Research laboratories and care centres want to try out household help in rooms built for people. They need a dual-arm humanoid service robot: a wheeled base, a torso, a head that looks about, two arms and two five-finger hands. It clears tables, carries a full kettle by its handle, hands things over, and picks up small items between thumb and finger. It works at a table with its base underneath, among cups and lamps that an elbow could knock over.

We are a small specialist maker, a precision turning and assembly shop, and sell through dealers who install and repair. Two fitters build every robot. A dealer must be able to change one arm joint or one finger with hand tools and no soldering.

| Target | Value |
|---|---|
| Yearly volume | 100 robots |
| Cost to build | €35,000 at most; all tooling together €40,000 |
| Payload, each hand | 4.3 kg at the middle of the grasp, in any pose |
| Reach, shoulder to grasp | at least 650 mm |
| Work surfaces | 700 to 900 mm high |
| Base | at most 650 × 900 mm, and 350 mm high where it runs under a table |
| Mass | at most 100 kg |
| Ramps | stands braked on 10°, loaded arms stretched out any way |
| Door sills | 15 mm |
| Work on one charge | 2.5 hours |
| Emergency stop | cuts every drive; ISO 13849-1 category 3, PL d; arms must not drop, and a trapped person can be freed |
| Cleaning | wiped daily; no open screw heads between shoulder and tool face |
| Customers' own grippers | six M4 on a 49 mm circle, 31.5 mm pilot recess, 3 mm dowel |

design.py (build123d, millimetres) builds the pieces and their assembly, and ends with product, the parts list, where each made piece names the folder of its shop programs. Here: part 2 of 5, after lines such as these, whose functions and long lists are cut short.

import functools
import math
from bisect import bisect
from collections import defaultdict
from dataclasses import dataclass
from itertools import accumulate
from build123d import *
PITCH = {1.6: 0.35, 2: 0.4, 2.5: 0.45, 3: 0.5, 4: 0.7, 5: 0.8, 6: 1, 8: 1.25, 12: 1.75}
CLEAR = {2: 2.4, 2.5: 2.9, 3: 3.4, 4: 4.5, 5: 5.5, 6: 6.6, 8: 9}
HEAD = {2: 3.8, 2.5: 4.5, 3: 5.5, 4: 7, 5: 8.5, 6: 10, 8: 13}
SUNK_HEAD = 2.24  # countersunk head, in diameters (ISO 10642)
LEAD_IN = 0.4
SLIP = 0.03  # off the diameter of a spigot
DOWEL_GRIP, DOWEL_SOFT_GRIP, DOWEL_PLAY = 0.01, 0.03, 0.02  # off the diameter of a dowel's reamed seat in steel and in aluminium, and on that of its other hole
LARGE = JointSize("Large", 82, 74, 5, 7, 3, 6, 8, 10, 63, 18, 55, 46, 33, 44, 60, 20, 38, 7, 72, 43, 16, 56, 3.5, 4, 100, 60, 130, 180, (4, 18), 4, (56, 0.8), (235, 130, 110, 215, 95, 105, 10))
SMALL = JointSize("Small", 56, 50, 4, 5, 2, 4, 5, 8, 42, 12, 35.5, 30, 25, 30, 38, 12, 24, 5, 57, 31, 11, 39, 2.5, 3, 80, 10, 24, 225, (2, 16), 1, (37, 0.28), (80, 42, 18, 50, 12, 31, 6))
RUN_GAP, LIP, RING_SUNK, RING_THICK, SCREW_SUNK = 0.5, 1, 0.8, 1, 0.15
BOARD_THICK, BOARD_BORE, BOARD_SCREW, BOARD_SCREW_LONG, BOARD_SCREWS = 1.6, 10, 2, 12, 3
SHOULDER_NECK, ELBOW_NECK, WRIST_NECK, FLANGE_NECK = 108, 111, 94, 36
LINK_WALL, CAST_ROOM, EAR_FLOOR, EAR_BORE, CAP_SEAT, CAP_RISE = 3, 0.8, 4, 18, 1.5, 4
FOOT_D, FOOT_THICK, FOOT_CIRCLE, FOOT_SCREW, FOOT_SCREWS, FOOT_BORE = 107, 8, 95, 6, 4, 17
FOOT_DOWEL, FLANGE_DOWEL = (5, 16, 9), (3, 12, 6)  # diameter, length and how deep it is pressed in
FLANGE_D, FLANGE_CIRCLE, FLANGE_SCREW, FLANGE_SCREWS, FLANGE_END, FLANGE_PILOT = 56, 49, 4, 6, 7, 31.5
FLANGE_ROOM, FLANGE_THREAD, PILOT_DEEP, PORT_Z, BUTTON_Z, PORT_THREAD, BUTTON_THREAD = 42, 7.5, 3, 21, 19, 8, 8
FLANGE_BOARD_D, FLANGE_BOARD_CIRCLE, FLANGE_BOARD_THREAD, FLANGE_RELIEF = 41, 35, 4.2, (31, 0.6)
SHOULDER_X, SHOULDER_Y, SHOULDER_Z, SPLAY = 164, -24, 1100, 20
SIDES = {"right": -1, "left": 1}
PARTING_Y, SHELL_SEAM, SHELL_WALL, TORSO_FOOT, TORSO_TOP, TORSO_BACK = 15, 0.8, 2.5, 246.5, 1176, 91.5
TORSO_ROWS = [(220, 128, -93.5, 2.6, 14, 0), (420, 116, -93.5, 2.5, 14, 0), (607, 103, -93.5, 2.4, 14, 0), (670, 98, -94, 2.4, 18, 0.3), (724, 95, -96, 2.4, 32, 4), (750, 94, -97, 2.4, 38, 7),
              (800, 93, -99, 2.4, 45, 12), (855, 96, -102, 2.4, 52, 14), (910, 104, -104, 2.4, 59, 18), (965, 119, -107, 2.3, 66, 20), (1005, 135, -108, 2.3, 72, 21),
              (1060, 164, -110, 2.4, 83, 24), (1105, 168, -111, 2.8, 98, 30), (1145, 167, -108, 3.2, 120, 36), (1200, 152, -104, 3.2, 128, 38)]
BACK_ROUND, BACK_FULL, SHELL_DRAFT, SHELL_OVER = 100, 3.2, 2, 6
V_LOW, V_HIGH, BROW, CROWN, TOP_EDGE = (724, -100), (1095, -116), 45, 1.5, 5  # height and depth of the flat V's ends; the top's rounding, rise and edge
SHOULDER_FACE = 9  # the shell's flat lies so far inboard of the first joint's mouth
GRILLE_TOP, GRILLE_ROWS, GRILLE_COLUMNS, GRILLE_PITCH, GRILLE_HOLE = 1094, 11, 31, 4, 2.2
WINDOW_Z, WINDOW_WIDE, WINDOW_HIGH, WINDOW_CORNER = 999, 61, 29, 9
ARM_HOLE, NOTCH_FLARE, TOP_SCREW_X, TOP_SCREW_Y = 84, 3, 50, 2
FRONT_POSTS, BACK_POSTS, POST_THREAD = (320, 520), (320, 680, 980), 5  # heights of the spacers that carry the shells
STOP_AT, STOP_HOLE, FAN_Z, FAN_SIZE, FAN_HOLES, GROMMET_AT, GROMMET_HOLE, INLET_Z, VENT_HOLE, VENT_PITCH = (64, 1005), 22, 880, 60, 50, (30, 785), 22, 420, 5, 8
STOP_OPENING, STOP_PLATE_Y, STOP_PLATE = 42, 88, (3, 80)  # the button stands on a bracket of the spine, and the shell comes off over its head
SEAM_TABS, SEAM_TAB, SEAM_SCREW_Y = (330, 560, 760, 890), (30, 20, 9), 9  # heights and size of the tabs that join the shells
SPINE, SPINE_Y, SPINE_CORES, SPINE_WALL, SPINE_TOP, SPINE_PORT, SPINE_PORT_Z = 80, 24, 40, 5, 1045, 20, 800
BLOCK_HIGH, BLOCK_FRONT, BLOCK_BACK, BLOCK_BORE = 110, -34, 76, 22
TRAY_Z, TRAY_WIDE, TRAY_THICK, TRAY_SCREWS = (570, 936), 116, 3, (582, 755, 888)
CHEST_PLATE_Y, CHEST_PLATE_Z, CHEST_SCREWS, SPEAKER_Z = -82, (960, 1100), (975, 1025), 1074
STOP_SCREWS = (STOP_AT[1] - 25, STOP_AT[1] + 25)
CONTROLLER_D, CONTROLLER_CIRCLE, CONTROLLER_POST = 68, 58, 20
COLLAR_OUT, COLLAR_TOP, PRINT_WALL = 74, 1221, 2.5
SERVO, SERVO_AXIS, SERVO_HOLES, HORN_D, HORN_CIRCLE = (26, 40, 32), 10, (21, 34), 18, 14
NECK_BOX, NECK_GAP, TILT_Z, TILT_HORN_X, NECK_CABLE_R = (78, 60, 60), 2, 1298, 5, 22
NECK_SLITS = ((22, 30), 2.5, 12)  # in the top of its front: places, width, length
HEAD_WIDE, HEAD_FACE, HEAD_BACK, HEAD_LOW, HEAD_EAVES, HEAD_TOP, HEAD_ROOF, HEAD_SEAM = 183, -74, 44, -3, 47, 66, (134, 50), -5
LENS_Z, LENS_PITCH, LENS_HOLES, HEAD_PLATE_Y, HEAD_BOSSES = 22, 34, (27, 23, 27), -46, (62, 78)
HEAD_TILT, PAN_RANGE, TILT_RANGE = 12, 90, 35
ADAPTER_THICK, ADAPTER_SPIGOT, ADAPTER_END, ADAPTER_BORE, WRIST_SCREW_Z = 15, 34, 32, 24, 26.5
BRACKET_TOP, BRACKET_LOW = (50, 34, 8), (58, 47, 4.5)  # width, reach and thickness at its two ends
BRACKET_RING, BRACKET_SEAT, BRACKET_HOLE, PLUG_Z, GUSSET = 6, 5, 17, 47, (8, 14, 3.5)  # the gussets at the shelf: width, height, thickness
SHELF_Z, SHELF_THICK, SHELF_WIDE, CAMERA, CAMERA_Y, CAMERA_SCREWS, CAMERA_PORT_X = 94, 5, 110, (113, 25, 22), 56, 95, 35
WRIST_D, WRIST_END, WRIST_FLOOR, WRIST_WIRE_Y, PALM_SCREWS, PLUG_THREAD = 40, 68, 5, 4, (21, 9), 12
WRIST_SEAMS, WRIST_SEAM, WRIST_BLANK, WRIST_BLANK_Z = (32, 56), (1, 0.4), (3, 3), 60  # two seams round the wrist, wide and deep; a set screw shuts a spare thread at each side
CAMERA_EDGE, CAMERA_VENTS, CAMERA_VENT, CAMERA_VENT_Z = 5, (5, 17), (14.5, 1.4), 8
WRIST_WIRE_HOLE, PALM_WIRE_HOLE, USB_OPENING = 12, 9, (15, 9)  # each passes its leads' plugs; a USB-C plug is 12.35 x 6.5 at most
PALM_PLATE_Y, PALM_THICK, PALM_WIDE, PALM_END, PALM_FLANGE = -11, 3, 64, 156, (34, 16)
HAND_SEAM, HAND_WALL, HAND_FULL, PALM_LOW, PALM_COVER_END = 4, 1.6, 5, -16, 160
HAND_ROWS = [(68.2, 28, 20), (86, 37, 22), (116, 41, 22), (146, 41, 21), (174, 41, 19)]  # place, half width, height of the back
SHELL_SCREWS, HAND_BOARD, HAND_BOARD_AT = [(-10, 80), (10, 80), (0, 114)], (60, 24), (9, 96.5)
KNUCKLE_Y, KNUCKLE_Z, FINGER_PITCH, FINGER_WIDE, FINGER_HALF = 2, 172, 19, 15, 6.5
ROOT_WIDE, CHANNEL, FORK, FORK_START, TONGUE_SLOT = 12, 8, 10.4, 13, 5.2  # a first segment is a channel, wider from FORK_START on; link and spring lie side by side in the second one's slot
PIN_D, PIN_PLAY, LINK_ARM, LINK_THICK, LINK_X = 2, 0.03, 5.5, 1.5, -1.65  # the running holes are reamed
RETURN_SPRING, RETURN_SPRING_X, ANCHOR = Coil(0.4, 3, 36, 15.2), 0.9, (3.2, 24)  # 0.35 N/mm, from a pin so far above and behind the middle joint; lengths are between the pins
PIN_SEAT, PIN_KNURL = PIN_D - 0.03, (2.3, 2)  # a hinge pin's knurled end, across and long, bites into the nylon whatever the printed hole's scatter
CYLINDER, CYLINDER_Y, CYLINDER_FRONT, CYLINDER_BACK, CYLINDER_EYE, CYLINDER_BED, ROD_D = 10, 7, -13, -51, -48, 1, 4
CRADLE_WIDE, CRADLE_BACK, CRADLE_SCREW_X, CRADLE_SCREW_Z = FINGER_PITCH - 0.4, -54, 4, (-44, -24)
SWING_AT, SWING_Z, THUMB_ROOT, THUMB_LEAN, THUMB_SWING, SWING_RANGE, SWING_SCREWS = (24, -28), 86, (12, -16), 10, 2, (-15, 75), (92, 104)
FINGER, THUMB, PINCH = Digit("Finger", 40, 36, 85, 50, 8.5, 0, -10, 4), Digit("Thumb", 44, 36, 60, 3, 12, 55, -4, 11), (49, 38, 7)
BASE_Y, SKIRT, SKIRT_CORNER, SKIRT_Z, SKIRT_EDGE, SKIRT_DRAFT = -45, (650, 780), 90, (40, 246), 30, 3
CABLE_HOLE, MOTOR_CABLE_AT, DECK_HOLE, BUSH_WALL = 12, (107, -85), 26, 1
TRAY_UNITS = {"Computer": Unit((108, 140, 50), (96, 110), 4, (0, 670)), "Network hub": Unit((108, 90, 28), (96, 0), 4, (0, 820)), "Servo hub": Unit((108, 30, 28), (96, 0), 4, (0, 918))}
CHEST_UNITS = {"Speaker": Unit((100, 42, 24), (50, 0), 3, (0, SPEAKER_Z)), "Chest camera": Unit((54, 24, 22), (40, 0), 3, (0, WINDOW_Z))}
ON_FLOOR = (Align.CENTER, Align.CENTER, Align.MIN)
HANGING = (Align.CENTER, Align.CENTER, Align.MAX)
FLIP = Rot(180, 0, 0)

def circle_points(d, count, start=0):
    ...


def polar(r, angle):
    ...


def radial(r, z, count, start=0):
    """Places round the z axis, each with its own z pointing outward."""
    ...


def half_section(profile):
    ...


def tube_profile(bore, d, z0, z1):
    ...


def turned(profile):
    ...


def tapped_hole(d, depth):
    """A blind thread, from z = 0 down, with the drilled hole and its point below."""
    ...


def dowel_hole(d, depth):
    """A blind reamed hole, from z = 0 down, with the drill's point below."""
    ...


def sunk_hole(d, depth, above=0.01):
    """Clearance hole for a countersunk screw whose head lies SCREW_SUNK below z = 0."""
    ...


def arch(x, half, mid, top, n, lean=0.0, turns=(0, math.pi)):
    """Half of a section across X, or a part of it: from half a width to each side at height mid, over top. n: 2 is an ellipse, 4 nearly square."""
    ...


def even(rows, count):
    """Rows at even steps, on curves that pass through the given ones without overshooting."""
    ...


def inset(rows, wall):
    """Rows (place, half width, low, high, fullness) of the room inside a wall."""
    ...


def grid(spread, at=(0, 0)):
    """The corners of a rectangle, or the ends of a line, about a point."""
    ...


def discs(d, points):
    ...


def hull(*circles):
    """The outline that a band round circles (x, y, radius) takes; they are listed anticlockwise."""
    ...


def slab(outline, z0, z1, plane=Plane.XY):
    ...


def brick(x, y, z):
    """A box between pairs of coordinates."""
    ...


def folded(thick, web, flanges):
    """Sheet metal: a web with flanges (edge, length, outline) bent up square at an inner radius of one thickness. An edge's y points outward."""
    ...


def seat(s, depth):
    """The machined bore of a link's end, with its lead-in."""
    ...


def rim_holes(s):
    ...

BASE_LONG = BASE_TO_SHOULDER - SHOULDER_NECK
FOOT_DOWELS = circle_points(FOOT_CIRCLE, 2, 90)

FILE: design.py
def arm_base_profile():
    s, r = LARGE, (LARGE.seat - CAST_ROOM) / 2
    foot = -BASE_LONG
    return [(r, 0), (s.d / 2, 0), (s.d / 2, -LIP), (s.groove_r, -LIP), (s.groove_r, -LIP - s.ring), (s.d / 2, -LIP - s.ring), (s.d / 2, foot + FOOT_THICK + 1.5),
            (s.d / 2 + 1.5, foot + FOOT_THICK), (FOOT_D / 2, foot + FOOT_THICK), (FOOT_D / 2, foot), (r, foot)]


def make_arm_base():
    """Houses the first joint and the arm's controller; inside the torso"""
    with BuildPart() as part:
        revolve(half_section(arm_base_profile()), Axis.Z)
        add([seat(LARGE, LARGE.spigot + 3), *rim_holes(LARGE)], mode=Mode.SUBTRACT)
        with Locations((0, 0, -BASE_LONG)), PolarLocations(FOOT_CIRCLE / 2, FOOT_SCREWS, 45):
            Cylinder(CLEAR[FOOT_SCREW] / 2, FOOT_THICK, align=ON_FLOOR, mode=Mode.SUBTRACT)
        add(slab(discs(FOOT_DOWEL[0] + DOWEL_PLAY, FOOT_DOWELS), -BASE_LONG, FOOT_THICK - BASE_LONG), mode=Mode.SUBTRACT)
    return part.part


def seam_ring_profile(s):
    r, z = s.groove_r + RING_THICK, s.ring / 2 - 0.1
    return [(s.groove_r, -z), (r - 0.3, -z), (r, 0.3 - z), (r, z - 0.3), (r - 0.3, z), (s.groove_r, z)]


def make_seam_ring(s):
    """The black rubber band over a circle of radial screws."""
    return turned(seam_ring_profile(s))


def make_ear_cap(s):
    """The black dome over an ear's screws; three tongues snap under the ear's wall. One has a ramp, at which a blade lifts the cap off."""
    r, skirt, hook = s.cap_d / 2, s.cap_d / 2 - CAP_SEAT - 0.1, -LINK_WALL - 0.25
    with BuildPart() as part:
        with BuildSketch(Plane.XZ):
            with BuildLine():
                TangentArc((0, CAP_RISE), (r, 1.2), tangent=(1, 0))
                Polyline((r, 1.2), (r, 0), (skirt, 0), (skirt, 0.4), (skirt - 2, 0.4))
                TangentArc((0, CAP_RISE - 1.2), (skirt - 2, 0.4), tangent=(1, 0))
                Line((0, CAP_RISE - 1.2), (0, CAP_RISE))
            make_face()
        revolve(axis=Axis.Z)
        for k, ramp in enumerate((0.35, 0, 0)):
            tongue = half_section([(skirt, 0.6), (skirt, hook + ramp), (skirt + 0.5, hook), (skirt + 0.5, hook - 0.3), (skirt - 0.2, hook - 1.8), (skirt - 0.9, hook - 1.8), (skirt - 0.9, 0.6)])
            revolve(Rot(0, 0, 120 * k + 45) * tongue, Axis.Z, 30)
    return part.part


FLANGE_FLOOR = FLANGE_NECK - FLANGE_END
FLANGE_BOARD = Pos(0, 0, FLANGE_FLOOR) * FLIP
FLANGE_BOARD_POINTS, FLANGE_DOWEL_AT = circle_points(FLANGE_BOARD_CIRCLE, 2, 30), circle_points(FLANGE_CIRCLE, 1, -30)[0]


def tool_flange_profile():
    s, r, back, face = SMALL, FLANGE_D / 2, SMALL.output, FLANGE_NECK
    return [(0, face - PILOT_DEEP), (FLANGE_PILOT / 2, face - PILOT_DEEP), (FLANGE_PILOT / 2, face - LEAD_IN), (FLANGE_PILOT / 2 + LEAD_IN, face), (r - LEAD_IN, face), (r, face - LEAD_IN),
            (r, back + LIP + s.ring), (s.groove_r, back + LIP + s.ring), (s.groove_r, back + LIP), (r, back + LIP), (r, back), (s.seat / 2 + LEAD_IN, back), (s.seat / 2, back + LEAD_IN),
            (s.seat / 2, back + s.spigot), (FLANGE_ROOM / 2, back + s.spigot), (FLANGE_ROOM / 2, FLANGE_FLOOR), (FLANGE_RELIEF[0] / 2, FLANGE_FLOOR),
            (FLANGE_RELIEF[0] / 2, FLANGE_FLOOR + FLANGE_RELIEF[1]), (0, FLANGE_FLOOR + FLANGE_RELIEF[1])]


PORT_PLACES = {"socket": (radial(FLANGE_D / 2, PORT_Z, 1, 90), PORT_THREAD), "button": (radial(FLANGE_D / 2, BUTTON_Z, 2), BUTTON_THREAD)}


def make_tool_flange():
    """The bare aluminium end of the arm: six M4 and a dowel on a circle of 49, a socket and two teach buttons."""
    with BuildPart() as part:
        revolve(half_section(tool_flange_profile()), Axis.Z)
        add([Pos(0, 0, SMALL.output) * FLIP * hole for hole in rim_holes(SMALL)], mode=Mode.SUBTRACT)
        with Locations((0, 0, FLANGE_NECK)), PolarLocations(FLANGE_CIRCLE / 2, FLANGE_SCREWS):
            add(tapped_hole(FLANGE_SCREW, FLANGE_THREAD), mode=Mode.SUBTRACT)
        add(Pos(*FLANGE_DOWEL_AT, FLANGE_NECK) * dowel_hole(FLANGE_DOWEL[0] - DOWEL_SOFT_GRIP, FLANGE_DOWEL[2]), mode=Mode.SUBTRACT)
        add([FLANGE_BOARD * Pos(x, y) * tapped_hole(BOARD_SCREW, FLANGE_BOARD_THREAD) for x, y in FLANGE_BOARD_POINTS], mode=Mode.SUBTRACT)
        for places, d in PORT_PLACES.values():
            with Locations(*places):
                Cylinder(d / 2, 10, align=HANGING, mode=Mode.SUBTRACT)
    return part.part


def make_flange_board():
    """Ends the arm's bus, reads and lights the teach buttons, and gives the tool socket its supply and RS-485"""
    with BuildPart() as part:
        with BuildSketch():
            Circle(FLANGE_BOARD_D / 2)
            with Locations(*FLANGE_BOARD_POINTS):
                Circle(1.1, mode=Mode.SUBTRACT)
        extrude(amount=BOARD_THICK)
    return part.part


def make_tool_socket():
    with BuildPart() as part:
        add(turned([(0, -1), (2.6, -1), (2.6, 3), (4, 3), (4, 1.2), (5, 1.2), (5, 0), (PORT_THREAD / 2, 0), (PORT_THREAD / 2, -9), (0, -9)]))
    return part.part


def make_teach_button():
    return turned([(0, 1.6), (3.6, 1.6), (3.6, 0.8), (4.6, 0.8), (4.6, 1.4), (5.6, 1.4), (6.2, 0), (BUTTON_THREAD / 2, 0), (BUTTON_THREAD / 2, -12), (0, -12)])


# ---------------------------------------------------------------- torso
V_LEAN = math.degrees(math.atan2(V_LOW[1] - V_HIGH[1], V_HIGH[0] - V_LOW[0]))
CHEST = Plane((0, V_LOW[1], V_LOW[0]), x_dir=(1, 0, 0), z_dir=Vector(0, -1, 0).rotate(Axis.X, V_LEAN))  # the face of the V; its y runs up
UPRIGHT = Plane((0, 0, 0), x_dir=(0, 0, 1), z_dir=(0, 1, 0))  # lofts run up the torso


def shoulder(side):
    """The mouth of an arm's base: z points along the first axis."""
    k = SIDES[side]
    return Location(Plane((k * SHOULDER_X, SHOULDER_Y, SHOULDER_Z), x_dir=(0, 0, -1), z_dir=Vector(k, 0, 0).rotate(Axis.Z, -k * SPLAY)))


def trunk(front, wall):
    """One half of the trunk, reaching a little past the parting. The front has a ridge, from which the flat V is cut."""
    mid, lean = PARTING_Y + (SHELL_OVER if front else -SHELL_OVER), math.tan(math.radians(SHELL_DRAFT))
    rows = even(TORSO_ROWS, 36 if front else 24)
    inner = inset([(z, half, fore, BACK_ROUND, n) for z, half, fore, n, border, ridge in rows], wall)
    sections = []
    for (z, half, fore, back, n), (*_, border, ridge) in zip(inner, rows):
        if front:
            turn = math.acos(((border - wall / 2) / (half - lean * (mid - fore))) ** (n / 2))
            left, right = (arch(z, half, mid, fore, n, lean, turns) for turns in ((0, turn), (math.pi - turn, math.pi)))
            apex = Vector(z, 0, fore - ridge)
            edges = [left, Edge.make_bezier(left @ 1, apex * 2 - (left @ 1 + right @ 0) / 2, right @ 0), right]
        else:
            edges = [arch(z, half, mid, back, BACK_FULL, lean)]
        sections.append(UPRIGHT * Wire([*edges, Edge.make_line(edges[-1] @ 1, edges[0] @ 0)]))
    return Solid.make_loft(sections)


def side_view(front, wall):
    """What the flat V, the rounded top and the flat back leave, seen from the side."""
    top, back, k = TORSO_TOP - wall, TORSO_BACK - wall, 1 if front else -1
    low, high = (CHEST.offset(-wall).from_local_coords((0, v)) for v in (-70, V_HIGH[0] - V_LOW[0] + 8))
    with BuildPart() as part:
        with BuildSketch(Plane.YZ):
            with BuildLine():
                Bezier((high.Y, high.Z), (high.Y - 1.7, high.Z + 40 - wall / 2), (high.Y + 22 - wall / 2, top - 2.7), (-BROW, top - CROWN))
                Polyline((-BROW, top - CROWN), (PARTING_Y + k * SHELL_OVER, top + CROWN * SHELL_OVER / (BROW + k * PARTING_Y)), (BROW, top - CROWN))
                Bezier((BROW, top - CROWN), (back - 20 + wall / 2, top - 2.8), (back, top - 22 + wall / 2), (back, top - 50 + wall))
                Polyline((back, top - 50 + wall), (back, 0), (2 * low.Y, 0), (2 * low.Y, low.Z), (low.Y, low.Z), (high.Y, high.Z))
            make_face()
        extrude(amount=2 * SHOULDER_X, both=True)
    return part.part


@functools.cache
def torso_form(front, wall=0.0):
    """The outside of a torso shell or, less its wall, the tool that it is drawn over."""
    with BuildPart() as part:
        add(trunk(front, wall))
        add(side_view(front, wall), mode=Mode.INTERSECT)
        if front:
            with Locations(*[shoulder(side) * Pos(0, 0, -SHOULDER_FACE - wall) for side in SIDES]):
                Box(400, 400, 100, align=ON_FLOOR, mode=Mode.SUBTRACT)
        top = part.edges().filter_by(lambda edge: (edge @ 0.5).Z > TORSO_TOP - wall - 4)
        fillet(top.filter_by(lambda edge: abs((edge @ 0.5).X) > SHOULDER_X - 30), TOP_EDGE - wall)
    return part.part


BACK = Plane((0, TORSO_BACK, 0), x_dir=(-1, 0, 0), z_dir=(0, 1, 0))  # the flat of the back; its y is the height
NECK_NOTCH = Location(Plane((0, PARTING_Y, TORSO_TOP), x_dir=(1, 0, 0), z_dir=(0, 0, 1)))
NECK_HOLE = COLLAR_OUT + 1


def on_chest(x, z):
    return Location(CHEST) * Pos(x, (z - V_LOW[0]) / math.cos(math.radians(V_LEAN)), 0)


def grille_rows():
    """The first hole and the count of each row; they shorten toward the bottom."""
    counts = [GRILLE_COLUMNS - 2 * (row // 4) for row in range(GRILLE_ROWS)]
    return [(on_chest(GRILLE_PITCH * (1 - count) / 2, GRILLE_TOP - GRILLE_PITCH * row), count) for row, count in enumerate(counts)]


def top_screw_places():
    slope = CROWN / (PARTING_Y + BROW)
    return [Pos(x, TOP_SCREW_Y, TORSO_TOP - slope * (PARTING_Y - TOP_SCREW_Y)) * Rot(math.degrees(math.atan(slope)), 0, 0) for x in (-TOP_SCREW_X, TOP_SCREW_X)]


def post_places(front):
    return [Pos(0, TORSO_ROWS[0][2], z) * Rot(90, 0, 0) for z in FRONT_POSTS] if front else [Location(BACK) * Pos(0, z, 0) for z in BACK_POSTS]


def seam_places():
    """On the outside of the torso at its parting: z points out of it, and y to the back."""
    halves = {round(row[0]): row[1] for row in even(TORSO_ROWS, 99)}
    lean = lambda z: math.degrees(math.atan2(halves[z + 10] - halves[z - 10], 20))
    return [Pos(k * halves[z], PARTING_Y, z) * Rot(0, k * (90 + lean(z)), 0) for k in SIDES.values() for z in SEAM_TABS]


SEAM_FACE = [(-SEAM_TAB[0] / 2, -1.5), (0, -0.3), (SEAM_TAB[0] / 2, -1.05)]  # how the shells draw in from their parting


def seam_screw_places():
    slope = (SEAM_FACE[2][1] - SEAM_FACE[1][1]) / SEAM_FACE[2][0]
    return [place * Pos(0, SEAM_SCREW_Y, SEAM_FACE[1][1] + slope * SEAM_SCREW_Y + 0.12) * Rot(math.degrees(math.atan(slope)), 0, 0) for place in seam_places()]


def make_seam_tab():
    """Bonded into the front shell; the back shell laps over it and is screwed to it"""
    long, wide, thick = SEAM_TAB
    with BuildPart() as part:
        with BuildSketch(Plane.YZ):
            Polygon((-long / 2, -4), (0, -thick), (long / 2, -thick), *SEAM_FACE[::-1], align=None)
        extrude(amount=wide / 2, both=True)
        with Locations(Pos(0, 0, SHELL_WALL) * seam_places()[0].inverse() * seam_screw_places()[0]):
            Hole(PILOT_HOLE[2.9] / 2, thick + SHELL_WALL)
    return part.part


def shell_holes(front):
    """Drilled holes of a torso shell, by diameter."""
    posts = (CLEAR[POST_THREAD], post_places(front))
    if front:
        return [posts, (CLEAR[6], top_screw_places()), (GRILLE_HOLE, [first * Pos(GRILLE_PITCH * k, 0) for first, count in grille_rows() for k in range(count)])]
    mesh = [(VENT_PITCH * i, VENT_PITCH * j) for i in range(-3, 4) for j in range(-3, 4)]
    vents = [(x, FAN_Z + y) for x, y in mesh if math.hypot(x, y) < 0.45 * FAN_SIZE] + [(x, INLET_Z + y) for x, y in mesh]
    flat = ((STOP_OPENING, [STOP_AT]), (GROMMET_HOLE, grid((2 * GROMMET_AT[0], 0), (0, GROMMET_AT[1]))), (CLEAR[4], grid((FAN_HOLES, FAN_HOLES), (0, FAN_Z))), (VENT_HOLE, vents))
    return [(CLEAR[3], seam_screw_places()), posts, *((d, [Location(BACK) * Pos(x, y, 0) for x, y in points]) for d, points in flat)]


def window_outline(grow=0.0):
    with BuildSketch() as sketch:
        RectangleRounded(WINDOW_WIDE + 2 * grow, WINDOW_HIGH + 2 * grow, WINDOW_CORNER + grow)
    return sketch.sketch


def arm_notch(side):
    """Open toward the parting, so that the front shell slides on over the arm."""
    r, reach = ARM_HOLE / 2, SIDES[side] * ARM_HOLE
    with BuildSketch() as sketch:
        add(hull((0, 0, r), (0, reach, r + ARM_HOLE * math.sin(math.radians(NOTCH_FLARE)))))
    return shoulder(side) * slab(sketch.sketch, -SHOULDER_FACE - 25, 10)


def make_torso_shell(front):
    with BuildPart() as part:
        add(torso_form(front))
        with Locations((0, PARTING_Y + (-SHELL_SEAM if front else SHELL_SEAM) / 2, TORSO_FOOT)):
            Box(400, 200, 1000, align=(Align.CENTER, Align.MAX if front else Align.MIN, Align.MIN), mode=Mode.INTERSECT)
        add(torso_form(front, SHELL_WALL), mode=Mode.SUBTRACT)
        with Locations(NECK_NOTCH):
            Cylinder(NECK_HOLE / 2, 20, mode=Mode.SUBTRACT)
        if front:
            add([arm_notch(side) for side in SIDES] + [on_chest(0, WINDOW_Z) * slab(window_outline(), -5, 2)], mode=Mode.SUBTRACT)
        else:
            with Locations(*[shoulder(side) for side in SIDES]):
                Cylinder(ARM_HOLE / 2, 2 * (SHOULDER_FACE + 25), mode=Mode.SUBTRACT)
        add([place * Solid.make_cylinder(d / 2, 8, Plane.XY.offset(-6)) for d, places in shell_holes(front) for place in places], mode=Mode.SUBTRACT)
    return part.part


def make_chest_window():
    return slab(window_outline(4), -2, 0)


def make_shoulder_bezel():
    """Fills the corners of the shell's notch behind the arm; its y points to the back"""
    r = ARM_HOLE / 2
    with BuildPart() as part:
        with BuildSketch():
            Circle(r + 2)
        extrude(amount=-10)
        with BuildSketch():
            Trapezoid(ARM_HOLE - 1, r, 90 + NOTCH_FLARE, align=(Align.CENTER, Align.MIN))
        extrude(amount=SHELL_WALL, both=True)
        add([brick((-r - 5, r + 5), (r - 8, r + 5), (-15, 5)), brick((15 - r, r - 15), (0, r), (-15, 5))], mode=Mode.SUBTRACT)
        Cylinder(LARGE.d / 2 + 0.1, 30, mode=Mode.SUBTRACT)
        add(brick((-r - 5, r + 5), (0, 9), (0, 5)), mode=Mode.SUBTRACT)
    return part.part


def make_grommet():
    """Slit, so that it goes round the two cables once their plugs have passed the shell's hole; the slit is left out"""
    r, bore = GROMMET_HOLE / 2, 5.5
    return turned([(bore, 2), (r + 2, 2), (r + 2, 0), (r, 0), (r, -SHELL_WALL), (r + 1, -SHELL_WALL), (r, -SHELL_WALL - 2), (bore, -SHELL_WALL - 2)])


def make_stop_button():
    return turned([(0, 30), (14, 28), (20, 23), (20, 18), (9, 17), (9, 9), (15, 9), (15, 0), (STOP_HOLE / 2, 0), (STOP_HOLE / 2, -12), (9, -12), (9, -42), (0, -42)])


def make_fan():
    with BuildPart() as part:
        with BuildSketch():
            RectangleRounded(FAN_SIZE, FAN_SIZE, 4)
            Circle(FAN_SIZE / 2 - 2, mode=Mode.SUBTRACT)
            Circle(12)
            with PolarLocations(20, 7):
                Rectangle(18, 3)
            add(discs(4, grid((FAN_HOLES, FAN_HOLES))), mode=Mode.SUBTRACT)
        extrude(amount=15)
    return part.part


# ---------------------------------------------------------------- spine, shoulder block and trays
DECK_TOP = SKIRT_Z[1] - SHELL_WALL
BLOCK_TOP = SPINE_TOP + BLOCK_HIGH
CORE_POINTS = grid((SPINE_CORES, SPINE_CORES), (0, SPINE_Y))
CORE_THREAD = 24
COLLAR_LUGS = [(0, -28), (-27, 9), (27, 9)]


def spine_section():
    """An 80 x 80 profile with eight 8 mm slots and four cores for M8."""
    with BuildSketch() as sketch:
        RectangleRounded(SPINE, SPINE, 4)
        with PolarLocations(0, 2, angular_range=180):
            RectangleRounded(SPINE - 2 * SPINE_WALL, 20, 2, mode=Mode.SUBTRACT)
        for turn in range(0, 360, 90):
            with Locations(*[Rot(0, 0, turn) * Pos(SPINE / 2, y) for y in (-SPINE_CORES / 2, SPINE_CORES / 2)]):
                Rectangle(10, 8.2, mode=Mode.SUBTRACT)
                with Locations((-8, 0)):
                    RectangleRounded(8, 14, 1, mode=Mode.SUBTRACT)
        add(discs(8 - PITCH[8], grid((SPINE_CORES, SPINE_CORES))), mode=Mode.SUBTRACT)
    return sketch.sketch


def on_spine(turn, z):
    """The middle of a face of the spine; turn 0 is its front."""
    return Pos(0, SPINE_Y, z) * Rot(0, 0, turn) * Pos(0, -SPINE / 2, 0) * Rot(90, 0, 0)


SPINE_THREADS = [on_spine(turn, z) for turn, heights in ((0, FRONT_POSTS + TRAY_SCREWS), (180, BACK_POSTS), (90, CHEST_SCREWS), (270, STOP_SCREWS)) for z in heights]
SPINE_PORTS = [on_spine(turn, SPINE_PORT_Z) for turn in (90, 270)]
SPINE_ENDS = [Pos(x, y, z) * turn for z, turn in ((SPINE_TOP, Rot()), (DECK_TOP, FLIP)) for x, y in CORE_POINTS]


def make_spine():
    with BuildPart() as part:
        add(Pos(0, SPINE_Y) * slab(spine_section(), DECK_TOP, SPINE_TOP))
        for places, d, deep in ((SPINE_THREADS, POST_THREAD, SPINE_WALL), (SPINE_PORTS, SPINE_PORT, SPINE_WALL + 1), (SPINE_ENDS, 8, CORE_THREAD)):
            with Locations(*places):
                Cylinder(d / 2, deep, align=HANGING, mode=Mode.SUBTRACT)
    return part.part


def arm_foot(side):
    return shoulder(side) * Pos(0, 0, -BASE_LONG)


def block_outline():
    foot = arm_foot("left").position
    half = [foot.X + (y - foot.Y) * math.tan(math.radians(SPLAY)) for y in (BLOCK_FRONT, BLOCK_BACK)]
    with BuildSketch() as sketch:
        Polygon((-half[0], BLOCK_FRONT), (half[0], BLOCK_FRONT), (half[1], BLOCK_BACK), (-half[1], BLOCK_BACK), align=None)
    return sketch.sketch


CONTROLLER_POINTS = circle_points(CONTROLLER_CIRCLE, 3)


FOOT_THREADS = [(FOOT_SCREW, 14, circle_points(FOOT_CIRCLE, FOOT_SCREWS, 45)), (3, 6, CONTROLLER_POINTS)]  # size, depth and places
COLLAR_THREADS = [(Pos(x, PARTING_Y + y, BLOCK_TOP), 4, 10) for x, y in COLLAR_LUGS]
BLOCK_HOLES = ((CLEAR[8], CORE_POINTS), (BLOCK_BORE, [(0, SPINE_Y + 4)]))
FOOT_BORE_DEEP = 38


def make_shoulder_block():
    with BuildPart() as part:
        add(slab(block_outline(), SPINE_TOP, BLOCK_TOP))
        add([slab(discs(d, points), SPINE_TOP, BLOCK_TOP) for d, points in BLOCK_HOLES], mode=Mode.SUBTRACT)
        with Locations(*map(arm_foot, SIDES)):
            Cylinder(FOOT_BORE / 2, FOOT_BORE_DEEP, align=HANGING, mode=Mode.SUBTRACT)
        feet = [(arm_foot(side) * Pos(x, y), d, deep) for side in SIDES for d, deep, points in FOOT_THREADS for x, y in points]
        add([place * tapped_hole(d, deep) for place, d, deep in feet + COLLAR_THREADS], mode=Mode.SUBTRACT)
        add([arm_foot(side) * Pos(x, y) * dowel_hole(FOOT_DOWEL[0] - DOWEL_SOFT_GRIP, FOOT_DOWEL[2]) for side in SIDES for x, y in FOOT_DOWELS], mode=Mode.SUBTRACT)
    return part.part


def make_arm_controller():
    with BuildSketch() as sketch:
        Circle(CONTROLLER_D / 2)
        add([discs(3.2, CONTROLLER_POINTS), discs(FOOT_BORE, [(0, 0)])], mode=Mode.SUBTRACT)
    return slab(sketch.sketch, 0, BOARD_THICK)


def unit_holes(*units):
    return [discs(CLEAR[u.screw], grid(u.holes, u.at)) for u in units]


def make_unit(u, ribs=0):
    with BuildPart() as part:
        with BuildSketch():
            RectangleRounded(*u.size[:2], 4)
        extrude(amount=u.size[2])
        add(slab(discs(u.screw, grid(u.holes)), 0, 2.5 * u.screw), mode=Mode.SUBTRACT)
        if ribs:
            with Locations((0, 0, u.size[2])), GridLocations(u.size[0] / (ribs + 1), 0, ribs, 1):
                Box(u.size[0] / (ribs + 1) / 2, u.size[1], u.size[2] / 4, align=HANGING, mode=Mode.SUBTRACT)
    return part.part


def make_chest_unit(u, openings):
    with BuildPart() as part:
        add(make_unit(u))
        with Locations((0, 0, u.size[2])), GridLocations(u.size[0] / openings, 0, openings, 1):
            Cone(0.2 * u.size[1], 0.36 * u.size[1], 4, align=HANGING, mode=Mode.SUBTRACT)
    return part.part


def make_tray():
    """Its y is the height above the floor."""
    with BuildSketch() as sketch:
        with Locations((0, sum(TRAY_Z) / 2)):
            RectangleRounded(TRAY_WIDE, TRAY_Z[1] - TRAY_Z[0], 8)
        add([discs(CLEAR[POST_THREAD], [(0, z) for z in TRAY_SCREWS]), *unit_holes(*TRAY_UNITS.values())], mode=Mode.SUBTRACT)
    return slab(sketch.sketch, 0, TRAY_THICK)


def chest_bracket_sheet():
    """An angle on the side of the spine; its y is the height above the floor."""
    thick, middle, long = 2, sum(CHEST_SCREWS) / 2, CHEST_SCREWS[1] - CHEST_SCREWS[0] + 30
    half, reach = SPINE / 2 - thick, SPINE_Y - CHEST_PLATE_Y - 2 * thick
    with BuildSketch() as web:
        with Locations((0, middle - long / 2)):
            Rectangle(2 * half, CHEST_PLATE_Z[1] - middle + long / 2, align=(Align.CENTER, Align.MIN))
        add(unit_holes(*CHEST_UNITS.values()), mode=Mode.SUBTRACT)
    with BuildSketch() as leg:
        Rectangle(long, reach + 12, align=(Align.CENTER, Align.MIN))
        fillet(leg.vertices().group_by(Axis.Y)[-1], 6)
        add(discs(CLEAR[POST_THREAD], [(z - middle, reach) for z in CHEST_SCREWS]), mode=Mode.SUBTRACT)
    return thick, web.sketch, [(Pos(-half, middle) * Rot(0, 0, 90), long, leg.sketch)]


def make_chest_bracket():
    return folded(*chest_bracket_sheet())


def stop_bracket_sheet():
    """An angle on the other side of the spine; its origin is under the button's collar, and its z points into the torso."""
    (thick, long), edge, reach = STOP_PLATE, STOP_AT[0] - SPINE / 2 - 2 * STOP_PLATE[0], STOP_PLATE_Y - SPINE_Y - 2 * STOP_PLATE[0]
    with BuildSketch() as web:
        Polygon((edge, -long / 2), (edge, long / 2), (0, long / 2), (-20, 15), (-20, -15), (0, -long / 2), align=None)
        Circle(STOP_HOLE / 2 + 0.25, mode=Mode.SUBTRACT)
    with BuildSketch() as leg:
        Rectangle(long, reach + 12, align=(Align.CENTER, Align.MIN))
        fillet(leg.vertices().group_by(Axis.Y)[-1], 6)
        add(discs(CLEAR[POST_THREAD], [(z - STOP_AT[1], reach) for z in STOP_SCREWS]), mode=Mode.SUBTRACT)
    return thick, web.sketch, [(Pos(edge, 0) * Rot(0, 0, -90), long, leg.sketch)]


def make_stop_bracket():
    return folded(*stop_bracket_sheet())


# ---------------------------------------------------------------- neck and head
SERVO_POINTS = grid(SERVO_HOLES, (0, SERVO[1] / 2 - SERVO_AXIS))
HORN_POINTS = circle_points(HORN_CIRCLE, 4, 45)
DECK_WALL = 3
HORN_HIGH = DECK_WALL + NECK_GAP
PAN = Pos(0, PARTING_Y, COLLAR_TOP - DECK_WALL)  # the servo's face, under the collar's deck
TILT = Pos(0, PARTING_Y, TILT_Z)
TILT_SERVO = Location(Plane((TILT_HORN_X - HORN_HIGH, PARTING_Y, TILT_Z), x_dir=(0, 1, 0), z_dir=(1, 0, 0))) * Rot(0, 0, 180)
HEAD_PLACE = TILT * Rot(HEAD_TILT, 0, 0)
BOX_FLOOR = COLLAR_TOP + NECK_GAP
PILOT_HOLE = {2.2: 1.7, 2.9: 2.3}  # for screws that form their own thread

def make_servo_case():
    """z = 0 at the face with the horn, tapped M2.5 at the corners of both faces."""
    with BuildPart() as part:
        with BuildSketch():
            with Locations((0, SERVO[1] / 2 - SERVO_AXIS)):
                RectangleRounded(*SERVO[:2], 2)
            add(discs(2.5, SERVO_POINTS), mode=Mode.SUBTRACT)
        extrude(amount=-SERVO[2])
        add(turned([(0, 0), (4.05, 0), (4.05, -3), (5.05, -3), (5.05, -6.1), (0, -6.1)]), mode=Mode.SUBTRACT)
    return part.part


def make_servo_horn():
    with BuildPart() as part:
        revolve(half_section([(0, HORN_HIGH), (HORN_D / 2, HORN_HIGH), (HORN_D / 2, 0.5), (4, 0.5), (4, -3.05), (5, -3.05), (5, -6.05), (0, -6.05)]), Axis.Z)
        add(slab(discs(2, HORN_POINTS), 0, HORN_HIGH), mode=Mode.SUBTRACT)
    return part.part


def make_neck_collar():
    """Stands on the shoulder block and holds the pan servo; its two wings take the front shell's top screws."""
    r, high = COLLAR_OUT / 2, COLLAR_TOP - BLOCK_TOP
    own = Pos(0, -PARTING_Y, -BLOCK_TOP)
    with BuildPart() as part:
        Cylinder(r, high, align=ON_FLOOR)
        for place in top_screw_places():
            add(own * place * brick((-8, 8), (-7, 7), (-SHELL_WALL - 14, -SHELL_WALL)))
        add(own * top_screw_places()[0] * brick((0, 2 * TOP_SCREW_X), (-5, 5), (-SHELL_WALL - 14, -SHELL_WALL - 1)))
        Cylinder(r - PRINT_WALL, high - DECK_WALL, align=ON_FLOOR, mode=Mode.SUBTRACT)
        add(slab(discs(15, COLLAR_LUGS), 0, 4))
        add([slab(discs(CLEAR[4], COLLAR_LUGS), 0, high), slab(discs(15, [(x, y - PARTING_Y) for x, y in CORE_POINTS]), 0, 9)], mode=Mode.SUBTRACT)
        with BuildSketch(Plane.XY.offset(high)):
            Circle(HORN_D / 2 + 0.4)
            add(discs(CLEAR[2.5], SERVO_POINTS))
            add(discs(8, COLLAR_LUGS))
            SlotArc(Edge.make_circle(NECK_CABLE_R, start_angle=270 - PAN_RANGE, end_angle=270 + PAN_RANGE), 8)
        extrude(amount=-DECK_WALL, mode=Mode.SUBTRACT)
        with Locations(*[(x, y, high) for x, y in SERVO_POINTS]):
            CounterSinkHole(CLEAR[2.5] / 2, SUNK_HEAD * 1.25 + SCREW_SUNK, DECK_WALL, 90)
        with Locations(*[own * place * Pos(0, 0, -SHELL_WALL) for place in top_screw_places()]):
            Cylinder(3.5, 12, align=HANGING, mode=Mode.SUBTRACT)
    return part.part


def make_insert():
    return turned(tube_profile(6, 7, -8, 0))


def make_neck_box():
    """Turns with the pan servo and holds the tilt servo, which shows in the notch of its front."""
    (wide, deep, high), far, axis = NECK_BOX, TILT_HORN_X - HORN_HIGH - SERVO[2], TILT_Z - BOX_FLOOR
    low = axis + SERVO_AXIS - SERVO[1]
    with BuildPart() as part:
        with BuildSketch():
            RectangleRounded(wide, deep, 3)
        extrude(amount=high)
        with BuildSketch(Plane.XY.offset(DECK_WALL)):
            RectangleRounded(wide - 2 * PRINT_WALL, deep - 2 * PRINT_WALL, 1)
        extrude(amount=high, mode=Mode.SUBTRACT)
        add(brick((1 - wide / 2, far), (-SERVO[0] / 2, SERVO[0] / 2), (DECK_WALL, axis + SERVO_AXIS)))
        add([brick((far + 2, TILT_HORN_X - 3), (-deep, -deep / 3), (high - 10, high)), brick((TILT_HORN_X - 5, TILT_HORN_X), (-deep, -deep / 3), (low - 7, high))], mode=Mode.SUBTRACT)
        with BuildSketch():
            add(discs(CLEAR[2], HORN_POINTS))
            with Locations((0, -NECK_CABLE_R)):
                RectangleRounded(*USB_OPENING, 2)
        extrude(amount=DECK_WALL, mode=Mode.SUBTRACT)
        with Locations(*[(x, -deep / 2, high) for x in NECK_SLITS[0]]):
            Box(NECK_SLITS[1], 4 * PRINT_WALL, 2 * NECK_SLITS[2], mode=Mode.SUBTRACT)
        with Locations(*[Pos(0, -PARTING_Y, -BOX_FLOOR) * place for place in tilt_screw_places()]):
            Cylinder(CLEAR[2.5] / 2, 8, mode=Mode.SUBTRACT)
            Cylinder(2.6, 8, align=ON_FLOOR, mode=Mode.SUBTRACT)
    return part.part


def tilt_screw_places():
    return [TILT_SERVO * Pos(x, y, -SERVO[2] - 3) * FLIP for x, y in SERVO_POINTS]


HEAD_PLATE = Plane((0, HEAD_PLATE_Y, LENS_Z), x_dir=(-1, 0, 0), z_dir=(0, 1, 0))
HEAD_PLATE_THICK, HEAD_LUG, HEAD_CAMERA, HEAD_CAMERA_SCREWS = 4, 12, (104, 30, 22), 45


def make_head_frame():
    """The plate behind the camera, and the lug that hangs it on the tilt servo's horn."""
    with BuildPart() as part:
        with BuildSketch(HEAD_PLATE):
            RectangleRounded(2 * HEAD_BOSSES[0] + 14, 20, 4)
            add([discs(CLEAR[3], grid((spread, 0))) for spread in (HEAD_CAMERA_SCREWS, 2 * HEAD_BOSSES[0])], mode=Mode.SUBTRACT)
            with Locations((-38, 0)):
                RectangleRounded(*USB_OPENING, 2, mode=Mode.SUBTRACT)
        extrude(amount=HEAD_PLATE_THICK)
        with BuildSketch(Plane.YZ.offset(TILT_HORN_X)):
            add(hull((0, 0, 11.5), (HEAD_PLATE_Y + 9, LENS_Z, 8)))
            add(discs(CLEAR[2], circle_points(HORN_CIRCLE, 4, 45)), mode=Mode.SUBTRACT)
        extrude(amount=HEAD_LUG)
    return part.part


def make_head_camera():
    """z = 0 on its back, the lenses toward -z."""
    with BuildPart() as part:
        with BuildSketch():
            RectangleRounded(*HEAD_CAMERA[:2], 8)
        extrude(amount=-HEAD_CAMERA[2])
        for k, d in enumerate(LENS_HOLES, -1):
            front = HEAD_FACE - HEAD_PLATE_Y + 1
            add(Pos(k * LENS_PITCH, 0) * turned([(0, -HEAD_CAMERA[2]), (d / 2 - 0.4, -HEAD_CAMERA[2]), (d / 2 - 0.4, front), (d / 2 - 2, front), (5, front + 2), (3, front + 1.2), (0, front + 1)]))
        add(slab(discs(3, grid((HEAD_CAMERA_SCREWS, 0))), -6, 0), mode=Mode.SUBTRACT)
    return part.part


@functools.cache
def head_form(wall):
    deep, middle = HEAD_BACK - HEAD_FACE, (HEAD_BACK + HEAD_FACE) / 2
    with BuildPart() as part:
        for z, size, corner in ((HEAD_LOW + wall, (HEAD_WIDE, deep), 9), (HEAD_EAVES - 0.6 * wall, (HEAD_WIDE, deep), 9), (HEAD_TOP - wall, (HEAD_ROOF[0] + 1.4 * wall, HEAD_ROOF[1] + 1.4 * wall), 12)):
            with BuildSketch(Plane((0, middle, z))):
                RectangleRounded(size[0] - 2 * wall, size[1] - 2 * wall, corner - wall)
        loft(ruled=True)
        if not wall:
            rings = part.edges().filter_by(Plane.XY).group_by(Axis.Z)
            fillet(rings[0] + rings[1] + rings[2], 3)
    return part.part


def make_head_shell(front):
    inner, outer = (grid((2 * x, 0), (0, LENS_Z)) for x in HEAD_BOSSES)
    across = Plane((0, 0, 0), x_dir=(-1, 0, 0), z_dir=(0, 1, 0))
    with BuildPart() as part:
        add(head_form(0))
        add(head_form(PRINT_WALL), mode=Mode.SUBTRACT)
        add(brick((-NECK_BOX[0] / 2 - 2, NECK_BOX[0] / 2 + 2), (HEAD_PLATE_Y + 3, HEAD_BACK - PRINT_WALL - 0.5), (HEAD_LOW - 1, HEAD_LOW + PRINT_WALL + 1)), mode=Mode.SUBTRACT)
        add(brick((-HEAD_WIDE, HEAD_WIDE), (HEAD_SEAM, 2 * (HEAD_FACE if front else HEAD_BACK)), (-20, 2 * HEAD_TOP)), mode=Mode.INTERSECT)
        if front:
            for points, end in ((inner, HEAD_PLATE_Y), (outer, HEAD_SEAM)):
                add(slab(discs(9, points), HEAD_FACE + 1, end, across))
                add(slab(discs(PILOT_HOLE[2.9], points), end - 12, end, across), mode=Mode.SUBTRACT)
            add([slab(discs(d, [(k * LENS_PITCH, LENS_Z)]), HEAD_FACE - 1, HEAD_FACE + 4, across) for k, d in enumerate(LENS_HOLES, -1)], mode=Mode.SUBTRACT)
        else:
            add(slab(discs(11, outer), HEAD_SEAM, HEAD_BACK - 1, across))
            add([slab(discs(CLEAR[3], outer), HEAD_SEAM, HEAD_BACK, across), slab(discs(7, outer), HEAD_SEAM + 4, HEAD_BACK + 1, across)], mode=Mode.SUBTRACT)
    return part.part


# ---------------------------------------------------------------- wrist and hand
FLANGE_POINTS = circle_points(FLANGE_CIRCLE, FLANGE_SCREWS)
ADAPTER_POINTS, BRACKET_POINTS = FLANGE_POINTS[:1] + FLANGE_POINTS[3:], FLANGE_POINTS[1:3]  # four screws bear on the adapter itself, two on the camera's bracket
WRIST_START = ADAPTER_THICK + BRACKET_RING + 0.4
WRIST_SCREWS = [place for start in (-30, 30) for place in radial(WRIST_D / 2, WRIST_SCREW_Z, 2, start)]  # a key reaches them past the bracket
PLUG_PLACE = radial(WRIST_D / 2, PLUG_Z, 1, 90)[0]
WRIST_BLANKS = radial(WRIST_D / 2, WRIST_BLANK_Z, 2)
PALM_POINTS = grid(PALM_SCREWS, (0, WRIST_WIRE_Y))
PALM = Plane((0, 0, 0), x_dir=(-1, 0, 0), z_dir=(0, 1, 0))  # its y runs along the hand, its z toward the hand's back
FINGER_XS = [FINGER_PITCH * (k - 1.5) for k in range(4)]


def block_screws(x):
    """A finger's block is held by the two of its four holes that are nearer the middle of the hand."""
    return [(math.copysign(CRADLE_SCREW_X, x) - x, KNUCKLE_Z + z) for z in CRADLE_SCREW_Z]


def wrist_adapter_profile():
    c, r, pilot, spigot = LEAD_IN, FLANGE_D / 2, (FLANGE_PILOT - SLIP) / 2, (ADAPTER_SPIGOT - SLIP) / 2
    return [(ADAPTER_BORE / 2, ADAPTER_END), (spigot - c, ADAPTER_END), (spigot, ADAPTER_END - c), (spigot, ADAPTER_THICK), (r - c, ADAPTER_THICK), (r, ADAPTER_THICK - c), (r, c), (r - c, 0),
            (pilot, 0), (pilot, 0.5 + c - PILOT_DEEP), (pilot - c, 0.5 - PILOT_DEEP), (ADAPTER_BORE / 2, 0.5 - PILOT_DEEP)]


def make_wrist_adapter():
    with BuildPart() as part:
        revolve(half_section(wrist_adapter_profile()), Axis.Z)
        add(slab(discs(CLEAR[FLANGE_SCREW], FLANGE_POINTS), 0, ADAPTER_THICK), mode=Mode.SUBTRACT)
        add(slab(discs(FLANGE_DOWEL[0] + DOWEL_PLAY, [FLANGE_DOWEL_AT]), 0, ADAPTER_THICK), mode=Mode.SUBTRACT)
        with Locations(*WRIST_SCREWS):
            Cylinder(1.5, (WRIST_D - ADAPTER_BORE) / 2 + 1, align=HANGING, mode=Mode.SUBTRACT)
    return part.part


def hand_wrist_profile():
    c, r, bore = LEAD_IN, WRIST_D / 2, ADAPTER_SPIGOT / 2
    return [(0, WRIST_END), (r - c, WRIST_END), (r, WRIST_END - c), (r, WRIST_START + c), (r - c, WRIST_START), (bore + c, WRIST_START), (bore, WRIST_START + c), (bore, WRIST_END - WRIST_FLOOR), (0, WRIST_END - WRIST_FLOOR)]


def make_hand_wrist():
    with BuildPart() as part:
        revolve(half_section(hand_wrist_profile()), Axis.Z)
        add([place * sunk_hole(3, 4) for place in WRIST_SCREWS], mode=Mode.SUBTRACT)
        add([slab(discs(d, points), WRIST_END - WRIST_FLOOR, WRIST_END) for d, points in ((CLEAR[3], PALM_POINTS), (WRIST_WIRE_HOLE, [(0, WRIST_WIRE_Y)]))], mode=Mode.SUBTRACT)
        for d, places in ((PLUG_THREAD, [PLUG_PLACE]), (WRIST_BLANK[0], WRIST_BLANKS)):
            with Locations(*places):
                Cylinder(d / 2, 6, align=HANGING, mode=Mode.SUBTRACT)
        for z in WRIST_SEAMS:
            revolve(half_section(tube_profile(WRIST_D - 2 * WRIST_SEAM[1], WRIST_D, z - WRIST_SEAM[0] / 2, z + WRIST_SEAM[0] / 2)), Axis.Z, mode=Mode.SUBTRACT)
    return part.part


def make_hand_socket():
    """It is screwed into the empty wrist, before its lead is threaded into the hand."""
    r = PLUG_THREAD / 2
    return turned([(0, 10), (r, 10), (r, 3), (7.3, 3), (7.3, 0), (r, 0), (r, -7), (0, -7)])


def make_hand_plug():
    r = PLUG_THREAD / 2
    return turned([(0, 19), (7.3, 19), (7.3, 4), (r, 4), (r, 10), (0, 10)])


def make_hand_plug_boot():
    """The moulded strain relief behind the plug's nut."""
    return turned([(0, 34), (3.2, 34), (4.5, 24), (5.5, 24), (5.5, 19), (0, 19)])


def make_camera_bracket():
    """The dark plate in front of the wrist, on a ring round the adapter, with the camera's shelf."""
    pocket = HEAD[FLANGE_SCREW] + 1
    with BuildPart() as part:
        with BuildSketch(Plane.XY.offset(ADAPTER_THICK)):
            Circle(FLANGE_D / 2)
            Rectangle(BRACKET_TOP[0], BRACKET_TOP[1] - 1, align=(Align.CENTER, Align.MIN))
            Circle(ADAPTER_SPIGOT / 2 + 0.3, mode=Mode.SUBTRACT)
            add([discs(CLEAR[FLANGE_SCREW], BRACKET_POINTS), discs(pocket, ADAPTER_POINTS)], mode=Mode.SUBTRACT)
        extrude(amount=BRACKET_RING)
        for z, (wide, y, thick) in ((ADAPTER_THICK, BRACKET_TOP), (SHELF_Z, BRACKET_LOW)):
            with BuildSketch(Plane((0, y - thick / 2, z))):
                Rectangle(wide, thick)
        loft()
        add(slab(discs(pocket, BRACKET_POINTS), ADAPTER_THICK + BRACKET_SEAT, WRIST_START), mode=Mode.SUBTRACT)
        with BuildSketch(Plane((0, CAMERA_Y - 1, SHELF_Z))):
            RectangleRounded(SHELF_WIDE, CAMERA[1], 4)
            add(discs(CLEAR[4], grid((CAMERA_SCREWS, 0), (0, 1))), mode=Mode.SUBTRACT)
            with Locations((CAMERA_PORT_X, 3)):
                RectangleRounded(*USB_OPENING[::-1], 2, mode=Mode.SUBTRACT)
        extrude(amount=SHELF_THICK)
        with BuildSketch(Plane.XZ.offset(-BRACKET_LOW[1])):
            with Locations((0, SHELF_Z)):
                Trapezoid(BRACKET_LOW[0] + 2 * GUSSET[0], GUSSET[1], math.degrees(math.atan2(GUSSET[1], GUSSET[0] + 2)), align=(Align.CENTER, Align.MIN), rotation=180)
        extrude(amount=GUSSET[2])
        with Locations(PLUG_PLACE):
            Cylinder(BRACKET_HOLE / 2, 30, align=ON_FLOOR, mode=Mode.SUBTRACT)
    return part.part


def make_wrist_camera():
    """z = 0 on its back; it looks along the hand. A row of vents runs along its top, and one is in each end."""
    with BuildPart() as part:
        with BuildSketch():
            SlotOverall(*CAMERA[:2])
        extrude(amount=CAMERA[2])
        fillet(part.edges().filter_by(Plane.XY), CAMERA_EDGE)
        with Locations((0, CAMERA[1] / 2, CAMERA_VENT_Z)), GridLocations(CAMERA_VENTS[1], 0, CAMERA_VENTS[0], 1):
            Box(CAMERA_VENT[0], 5, CAMERA_VENT[1], mode=Mode.SUBTRACT)
        with Locations((0, 0, CAMERA_VENT_Z)), GridLocations(CAMERA[0], 0, 2, 1):
            Box(5, 11, CAMERA_VENT[1], mode=Mode.SUBTRACT)
        add([slab(discs(4, grid((CAMERA_SCREWS, 0))), 0, 7), slab(discs(10, [(x, 0) for x in (-42, -14, 14, 42)]), CAMERA[2] - 1.5, CAMERA[2])], mode=Mode.SUBTRACT)
    return part.part


def palm_plate_sheet():
    """In the plane PALM; the flange at the wrist is bent toward the hand's back."""
    t, start = PALM_THICK, WRIST_END + 2 * PALM_THICK
    with BuildSketch() as web:
        Polygon(*[(k * x, y) for k in (1, -1) for x, y in [(PALM_FLANGE[0] / 2, start), (PALM_FLANGE[0] / 2, start + 6), (PALM_WIDE / 2, start + 14), (PALM_WIDE / 2, PALM_END)][::k]], align=None)
        add([discs(CLEAR[2], [(x, z) for x in (-SWING_AT[0], SWING_AT[0]) for z in SWING_SCREWS]), discs(CLEAR[2.5], SHELL_SCREWS), discs(CLEAR[3], [p for x in FINGER_XS for p in block_screws(x)]),
             discs(PALM_WIRE_HOLE, [(0, HAND_BOARD_AT[1])])], mode=Mode.SUBTRACT)
    with BuildSketch() as flange:
        Rectangle(PALM_FLANGE[0], PALM_FLANGE[1] - PALM_PLATE_Y - 2 * t, align=(Align.CENTER, Align.MIN))
        fillet(flange.vertices().group_by(Axis.Y)[-1], 4)
        add(discs(WRIST_WIRE_HOLE, [(0, WRIST_WIRE_Y - PALM_PLATE_Y - 2 * t)]), mode=Mode.SUBTRACT)
    return t, web.sketch, [(Pos(0, start) * Rot(0, 0, 180), PALM_FLANGE[0], flange.sketch)]


PALM_THREADS = [Pos(x, WRIST_END, y - PALM_PLATE_Y) * Rot(90, 0, 0) for x, y in PALM_POINTS]


def make_palm_plate():
    with BuildPart() as part:
        add(folded(*palm_plate_sheet()))
        with Locations(*PALM_THREADS):
            Cylinder(1.5, PALM_THICK, align=HANGING, mode=Mode.SUBTRACT)
    return part.part


def hand_half(back, wall):
    """The hand's back or its palm, from the seam between them."""
    sections, seam = [], HAND_SEAM - (wall if back else -wall) / 4
    for z, half, high in even([(HAND_ROWS[0][0] + wall, *HAND_ROWS[0][1:]), *HAND_ROWS[1:-1], (HAND_ROWS[-1][0] + wall, *HAND_ROWS[-1][1:])], 9):
        edge = arch(z, half - wall, seam, high - wall if back else PALM_LOW + wall, HAND_FULL)
        sections.append(UPRIGHT * Wire([edge, Edge.make_line(edge @ 1, edge @ 0)]))
    return Solid.make_loft(sections)


def wrist_notch():
    return brick((-PALM_FLANGE[0] / 2 - 0.3, PALM_FLANGE[0] / 2 + 0.3), (PALM_PLATE_Y - 0.3, PALM_FLANGE[1] + 0.3), (WRIST_END - 1, WRIST_END + PALM_THICK + 1))


HAND_BOARD_POINTS = grid((HAND_BOARD[0] - 7, 0))


def make_hand_back():
    plate, board = PALM_PLATE_Y + PALM_THICK, [(x, HAND_BOARD_AT[1]) for x, y in HAND_BOARD_POINTS]
    with BuildPart() as part:
        add(hand_half(True, 0))
        add([hand_half(True, HAND_WALL), wrist_notch()], mode=Mode.SUBTRACT)
        add(slab(discs(240, [(0, KNUCKLE_Z - 120)]), -30, 30, PALM), mode=Mode.INTERSECT)
        for points, low in ((SHELL_SCREWS, plate), (board, HAND_BOARD_AT[0])):
            add(slab(discs(6, points), low, 20.6, PALM))
            add(slab(discs(PILOT_HOLE[2.2], points), low, low + 9, PALM), mode=Mode.SUBTRACT)
    return part.part


def make_palm_cover(side):
    x = -SIDES[side] * SWING_AT[0]
    with BuildPart() as part:
        add(hand_half(False, 0))
        add([hand_half(False, HAND_WALL), wrist_notch(), brick((-60, 60), (-30, 30), (PALM_COVER_END, 200))], mode=Mode.SUBTRACT)
        add(slab(discs(8, SHELL_SCREWS), PALM_LOW + 0.8, PALM_PLATE_Y, PALM))
        add([slab(discs(CLEAR[2.5], SHELL_SCREWS), PALM_LOW - 1, PALM_PLATE_Y, PALM), slab(discs(5, SHELL_SCREWS), PALM_LOW - 1, PALM_LOW + 2, PALM)], mode=Mode.SUBTRACT)
        add(slab(discs(PALM_WIRE_HOLE - 2 * BUSH_WALL, [(0, HAND_BOARD_AT[1])]), PALM_LOW - 1, PALM_PLATE_Y, PALM), mode=Mode.SUBTRACT)
        add(brick((x - 6.4, x + 6.4), (PALM_LOW - 1, PALM_PLATE_Y + 1), (SWING_Z - 0.4, SWING_Z + 24.4)), mode=Mode.SUBTRACT)
    return part.part


def make_hand_board():
    with BuildSketch() as sketch:
        RectangleRounded(*HAND_BOARD, 2)
        add(discs(2.4, HAND_BOARD_POINTS), mode=Mode.SUBTRACT)
    return slab(sketch.sketch, 0, BOARD_THICK)


# A digit's frame: origin at the knuckle, z along the finger, y toward its back; it bends about +x. Side views are drawn as (y, z).
def link_points(d):
    """The crossed link's pins: in the open digit's frame, and in the second segment's."""
    a = math.radians(d.range / 2)
    return (-LINK_ARM * math.cos(a), -LINK_ARM * math.sin(a)), (LINK_ARM * math.cos(a), -LINK_ARM * math.sin(a))


def link_length(d):
    fixed, moving = link_points(d)
    return math.hypot(moving[0] - fixed[0], d.first)


def lever_pin(d, bent):
    """Where the cylinder's rod is pinned to the first segment."""
    return polar(d.lever, bent - d.range / 2)


def cylinder_span(d, bent):
    return math.dist(lever_pin(d, bent), (CYLINDER_Y, CYLINDER_EYE))


def cradle_pins(d):
    """The knuckle, the link's pin and the cylinder's eye."""
    return [(0, 0), polar(LINK_ARM, 180 + d.range / 2 - d.back), (CYLINDER_Y, CYLINDER_EYE)]


def curled(d):
    """The angle of the second segment and of the link from the open digit's line, as the digit stands."""
    (fy, fz), a = link_points(d)[0], math.radians(d.bent)
    y, z = -d.first * math.sin(a), d.first * math.cos(a)
    apart, toward = math.hypot(fy - y, fz - z), math.atan2(fz - z, fy - y)
    pin = toward + math.acos((apart ** 2 + LINK_ARM ** 2 - link_length(d) ** 2) / (2 * apart * LINK_ARM))
    return math.degrees(pin) + d.range / 2, math.degrees(math.atan2(z + LINK_ARM * math.sin(pin) - fz, y + LINK_ARM * math.cos(pin) - fy)) - 90


def spring_pins(d):
    """In the first segment's frame: the return spring's anchor, and the link's pin that it pulls on. So it holds all five pivots against one side of their play."""
    y, z = polar(LINK_ARM, curled(d)[0] - d.bent - d.range / 2)
    return (ANCHOR[0], d.first - ANCHOR[1]), (y, d.first + z)


def spring_length(d):
    return math.dist(*spring_pins(d)) - PIN_D


def running_holes(d):
    """In a first segment: the knuckle's and the rod's."""
    return [(0, 0), lever_pin(d, d.back)]


def across_x(outline, wide):
    return slab(outline, -wide / 2, wide / 2, Plane.YZ)


def cylinder_room(back):
    return brick((-CYLINDER / 2 - 0.2, CYLINDER / 2 + 0.2), (CYLINDER_BED, 20), (back, 0))


def cradle(d):
    """The two ears of a knuckle, and the channel in which its cylinder swings a few degrees on its rear eye."""
    with BuildPart() as part:
        add(across_x(hull((0, 0, 4.5), (*cradle_pins(d)[1], 3.2), (d.low + 3.5, CYLINDER_FRONT - 3, 3), (d.low + 11, CYLINDER_FRONT - 3, 3)), CRADLE_WIDE))
        add(brick((-ROOT_WIDE / 2 - 0.2, ROOT_WIDE / 2 + 0.2), (-20, 20), (CYLINDER_FRONT, 20)), mode=Mode.SUBTRACT)
        add(brick((-CRADLE_WIDE / 2, CRADLE_WIDE / 2), (d.low, CYLINDER_Y + 3), (CRADLE_BACK, CYLINDER_FRONT)))
        add([cylinder_room(CRADLE_BACK - 1), across_x(discs(PIN_SEAT, cradle_pins(d)), CRADLE_WIDE)], mode=Mode.SUBTRACT)
    return part.part


def make_finger_block():
    """Each finger comes off the palm plate with its own block, pins and cylinder."""
    with BuildPart() as part:
        add(cradle(FINGER))
        add(slab(discs(PILOT_HOLE[2.9], [(k * CRADLE_SCREW_X, z) for k in (-1, 1) for z in CRADLE_SCREW_Z]), FINGER.low, FINGER.low + 9, PALM), mode=Mode.SUBTRACT)
    return part.part


THUMB_KNUCKLE = Pos(0, -THUMB_ROOT[0], THUMB_ROOT[1]) * Rot(THUMB_LEAN, 0, 0) * Rot(0, 0, 180) * Pos(0, 0, -CRADLE_BACK)
SWING_NECK, SWING_SHAFT, SWING_FLATS, SWING_HUB = 5, 8, 5, (-11, -1)


def flatted(d, flat):
    with BuildSketch() as sketch:
        Circle(d / 2)
        with Locations((0, flat)):
            Rectangle(d, d, align=(Align.CENTER, Align.MIN), mode=Mode.SUBTRACT)
    return sketch.sketch


def two_flats(d, across):
    with BuildSketch() as sketch:
        Circle(d / 2)
        Rectangle(d, across, mode=Mode.INTERSECT)
    return sketch.sketch
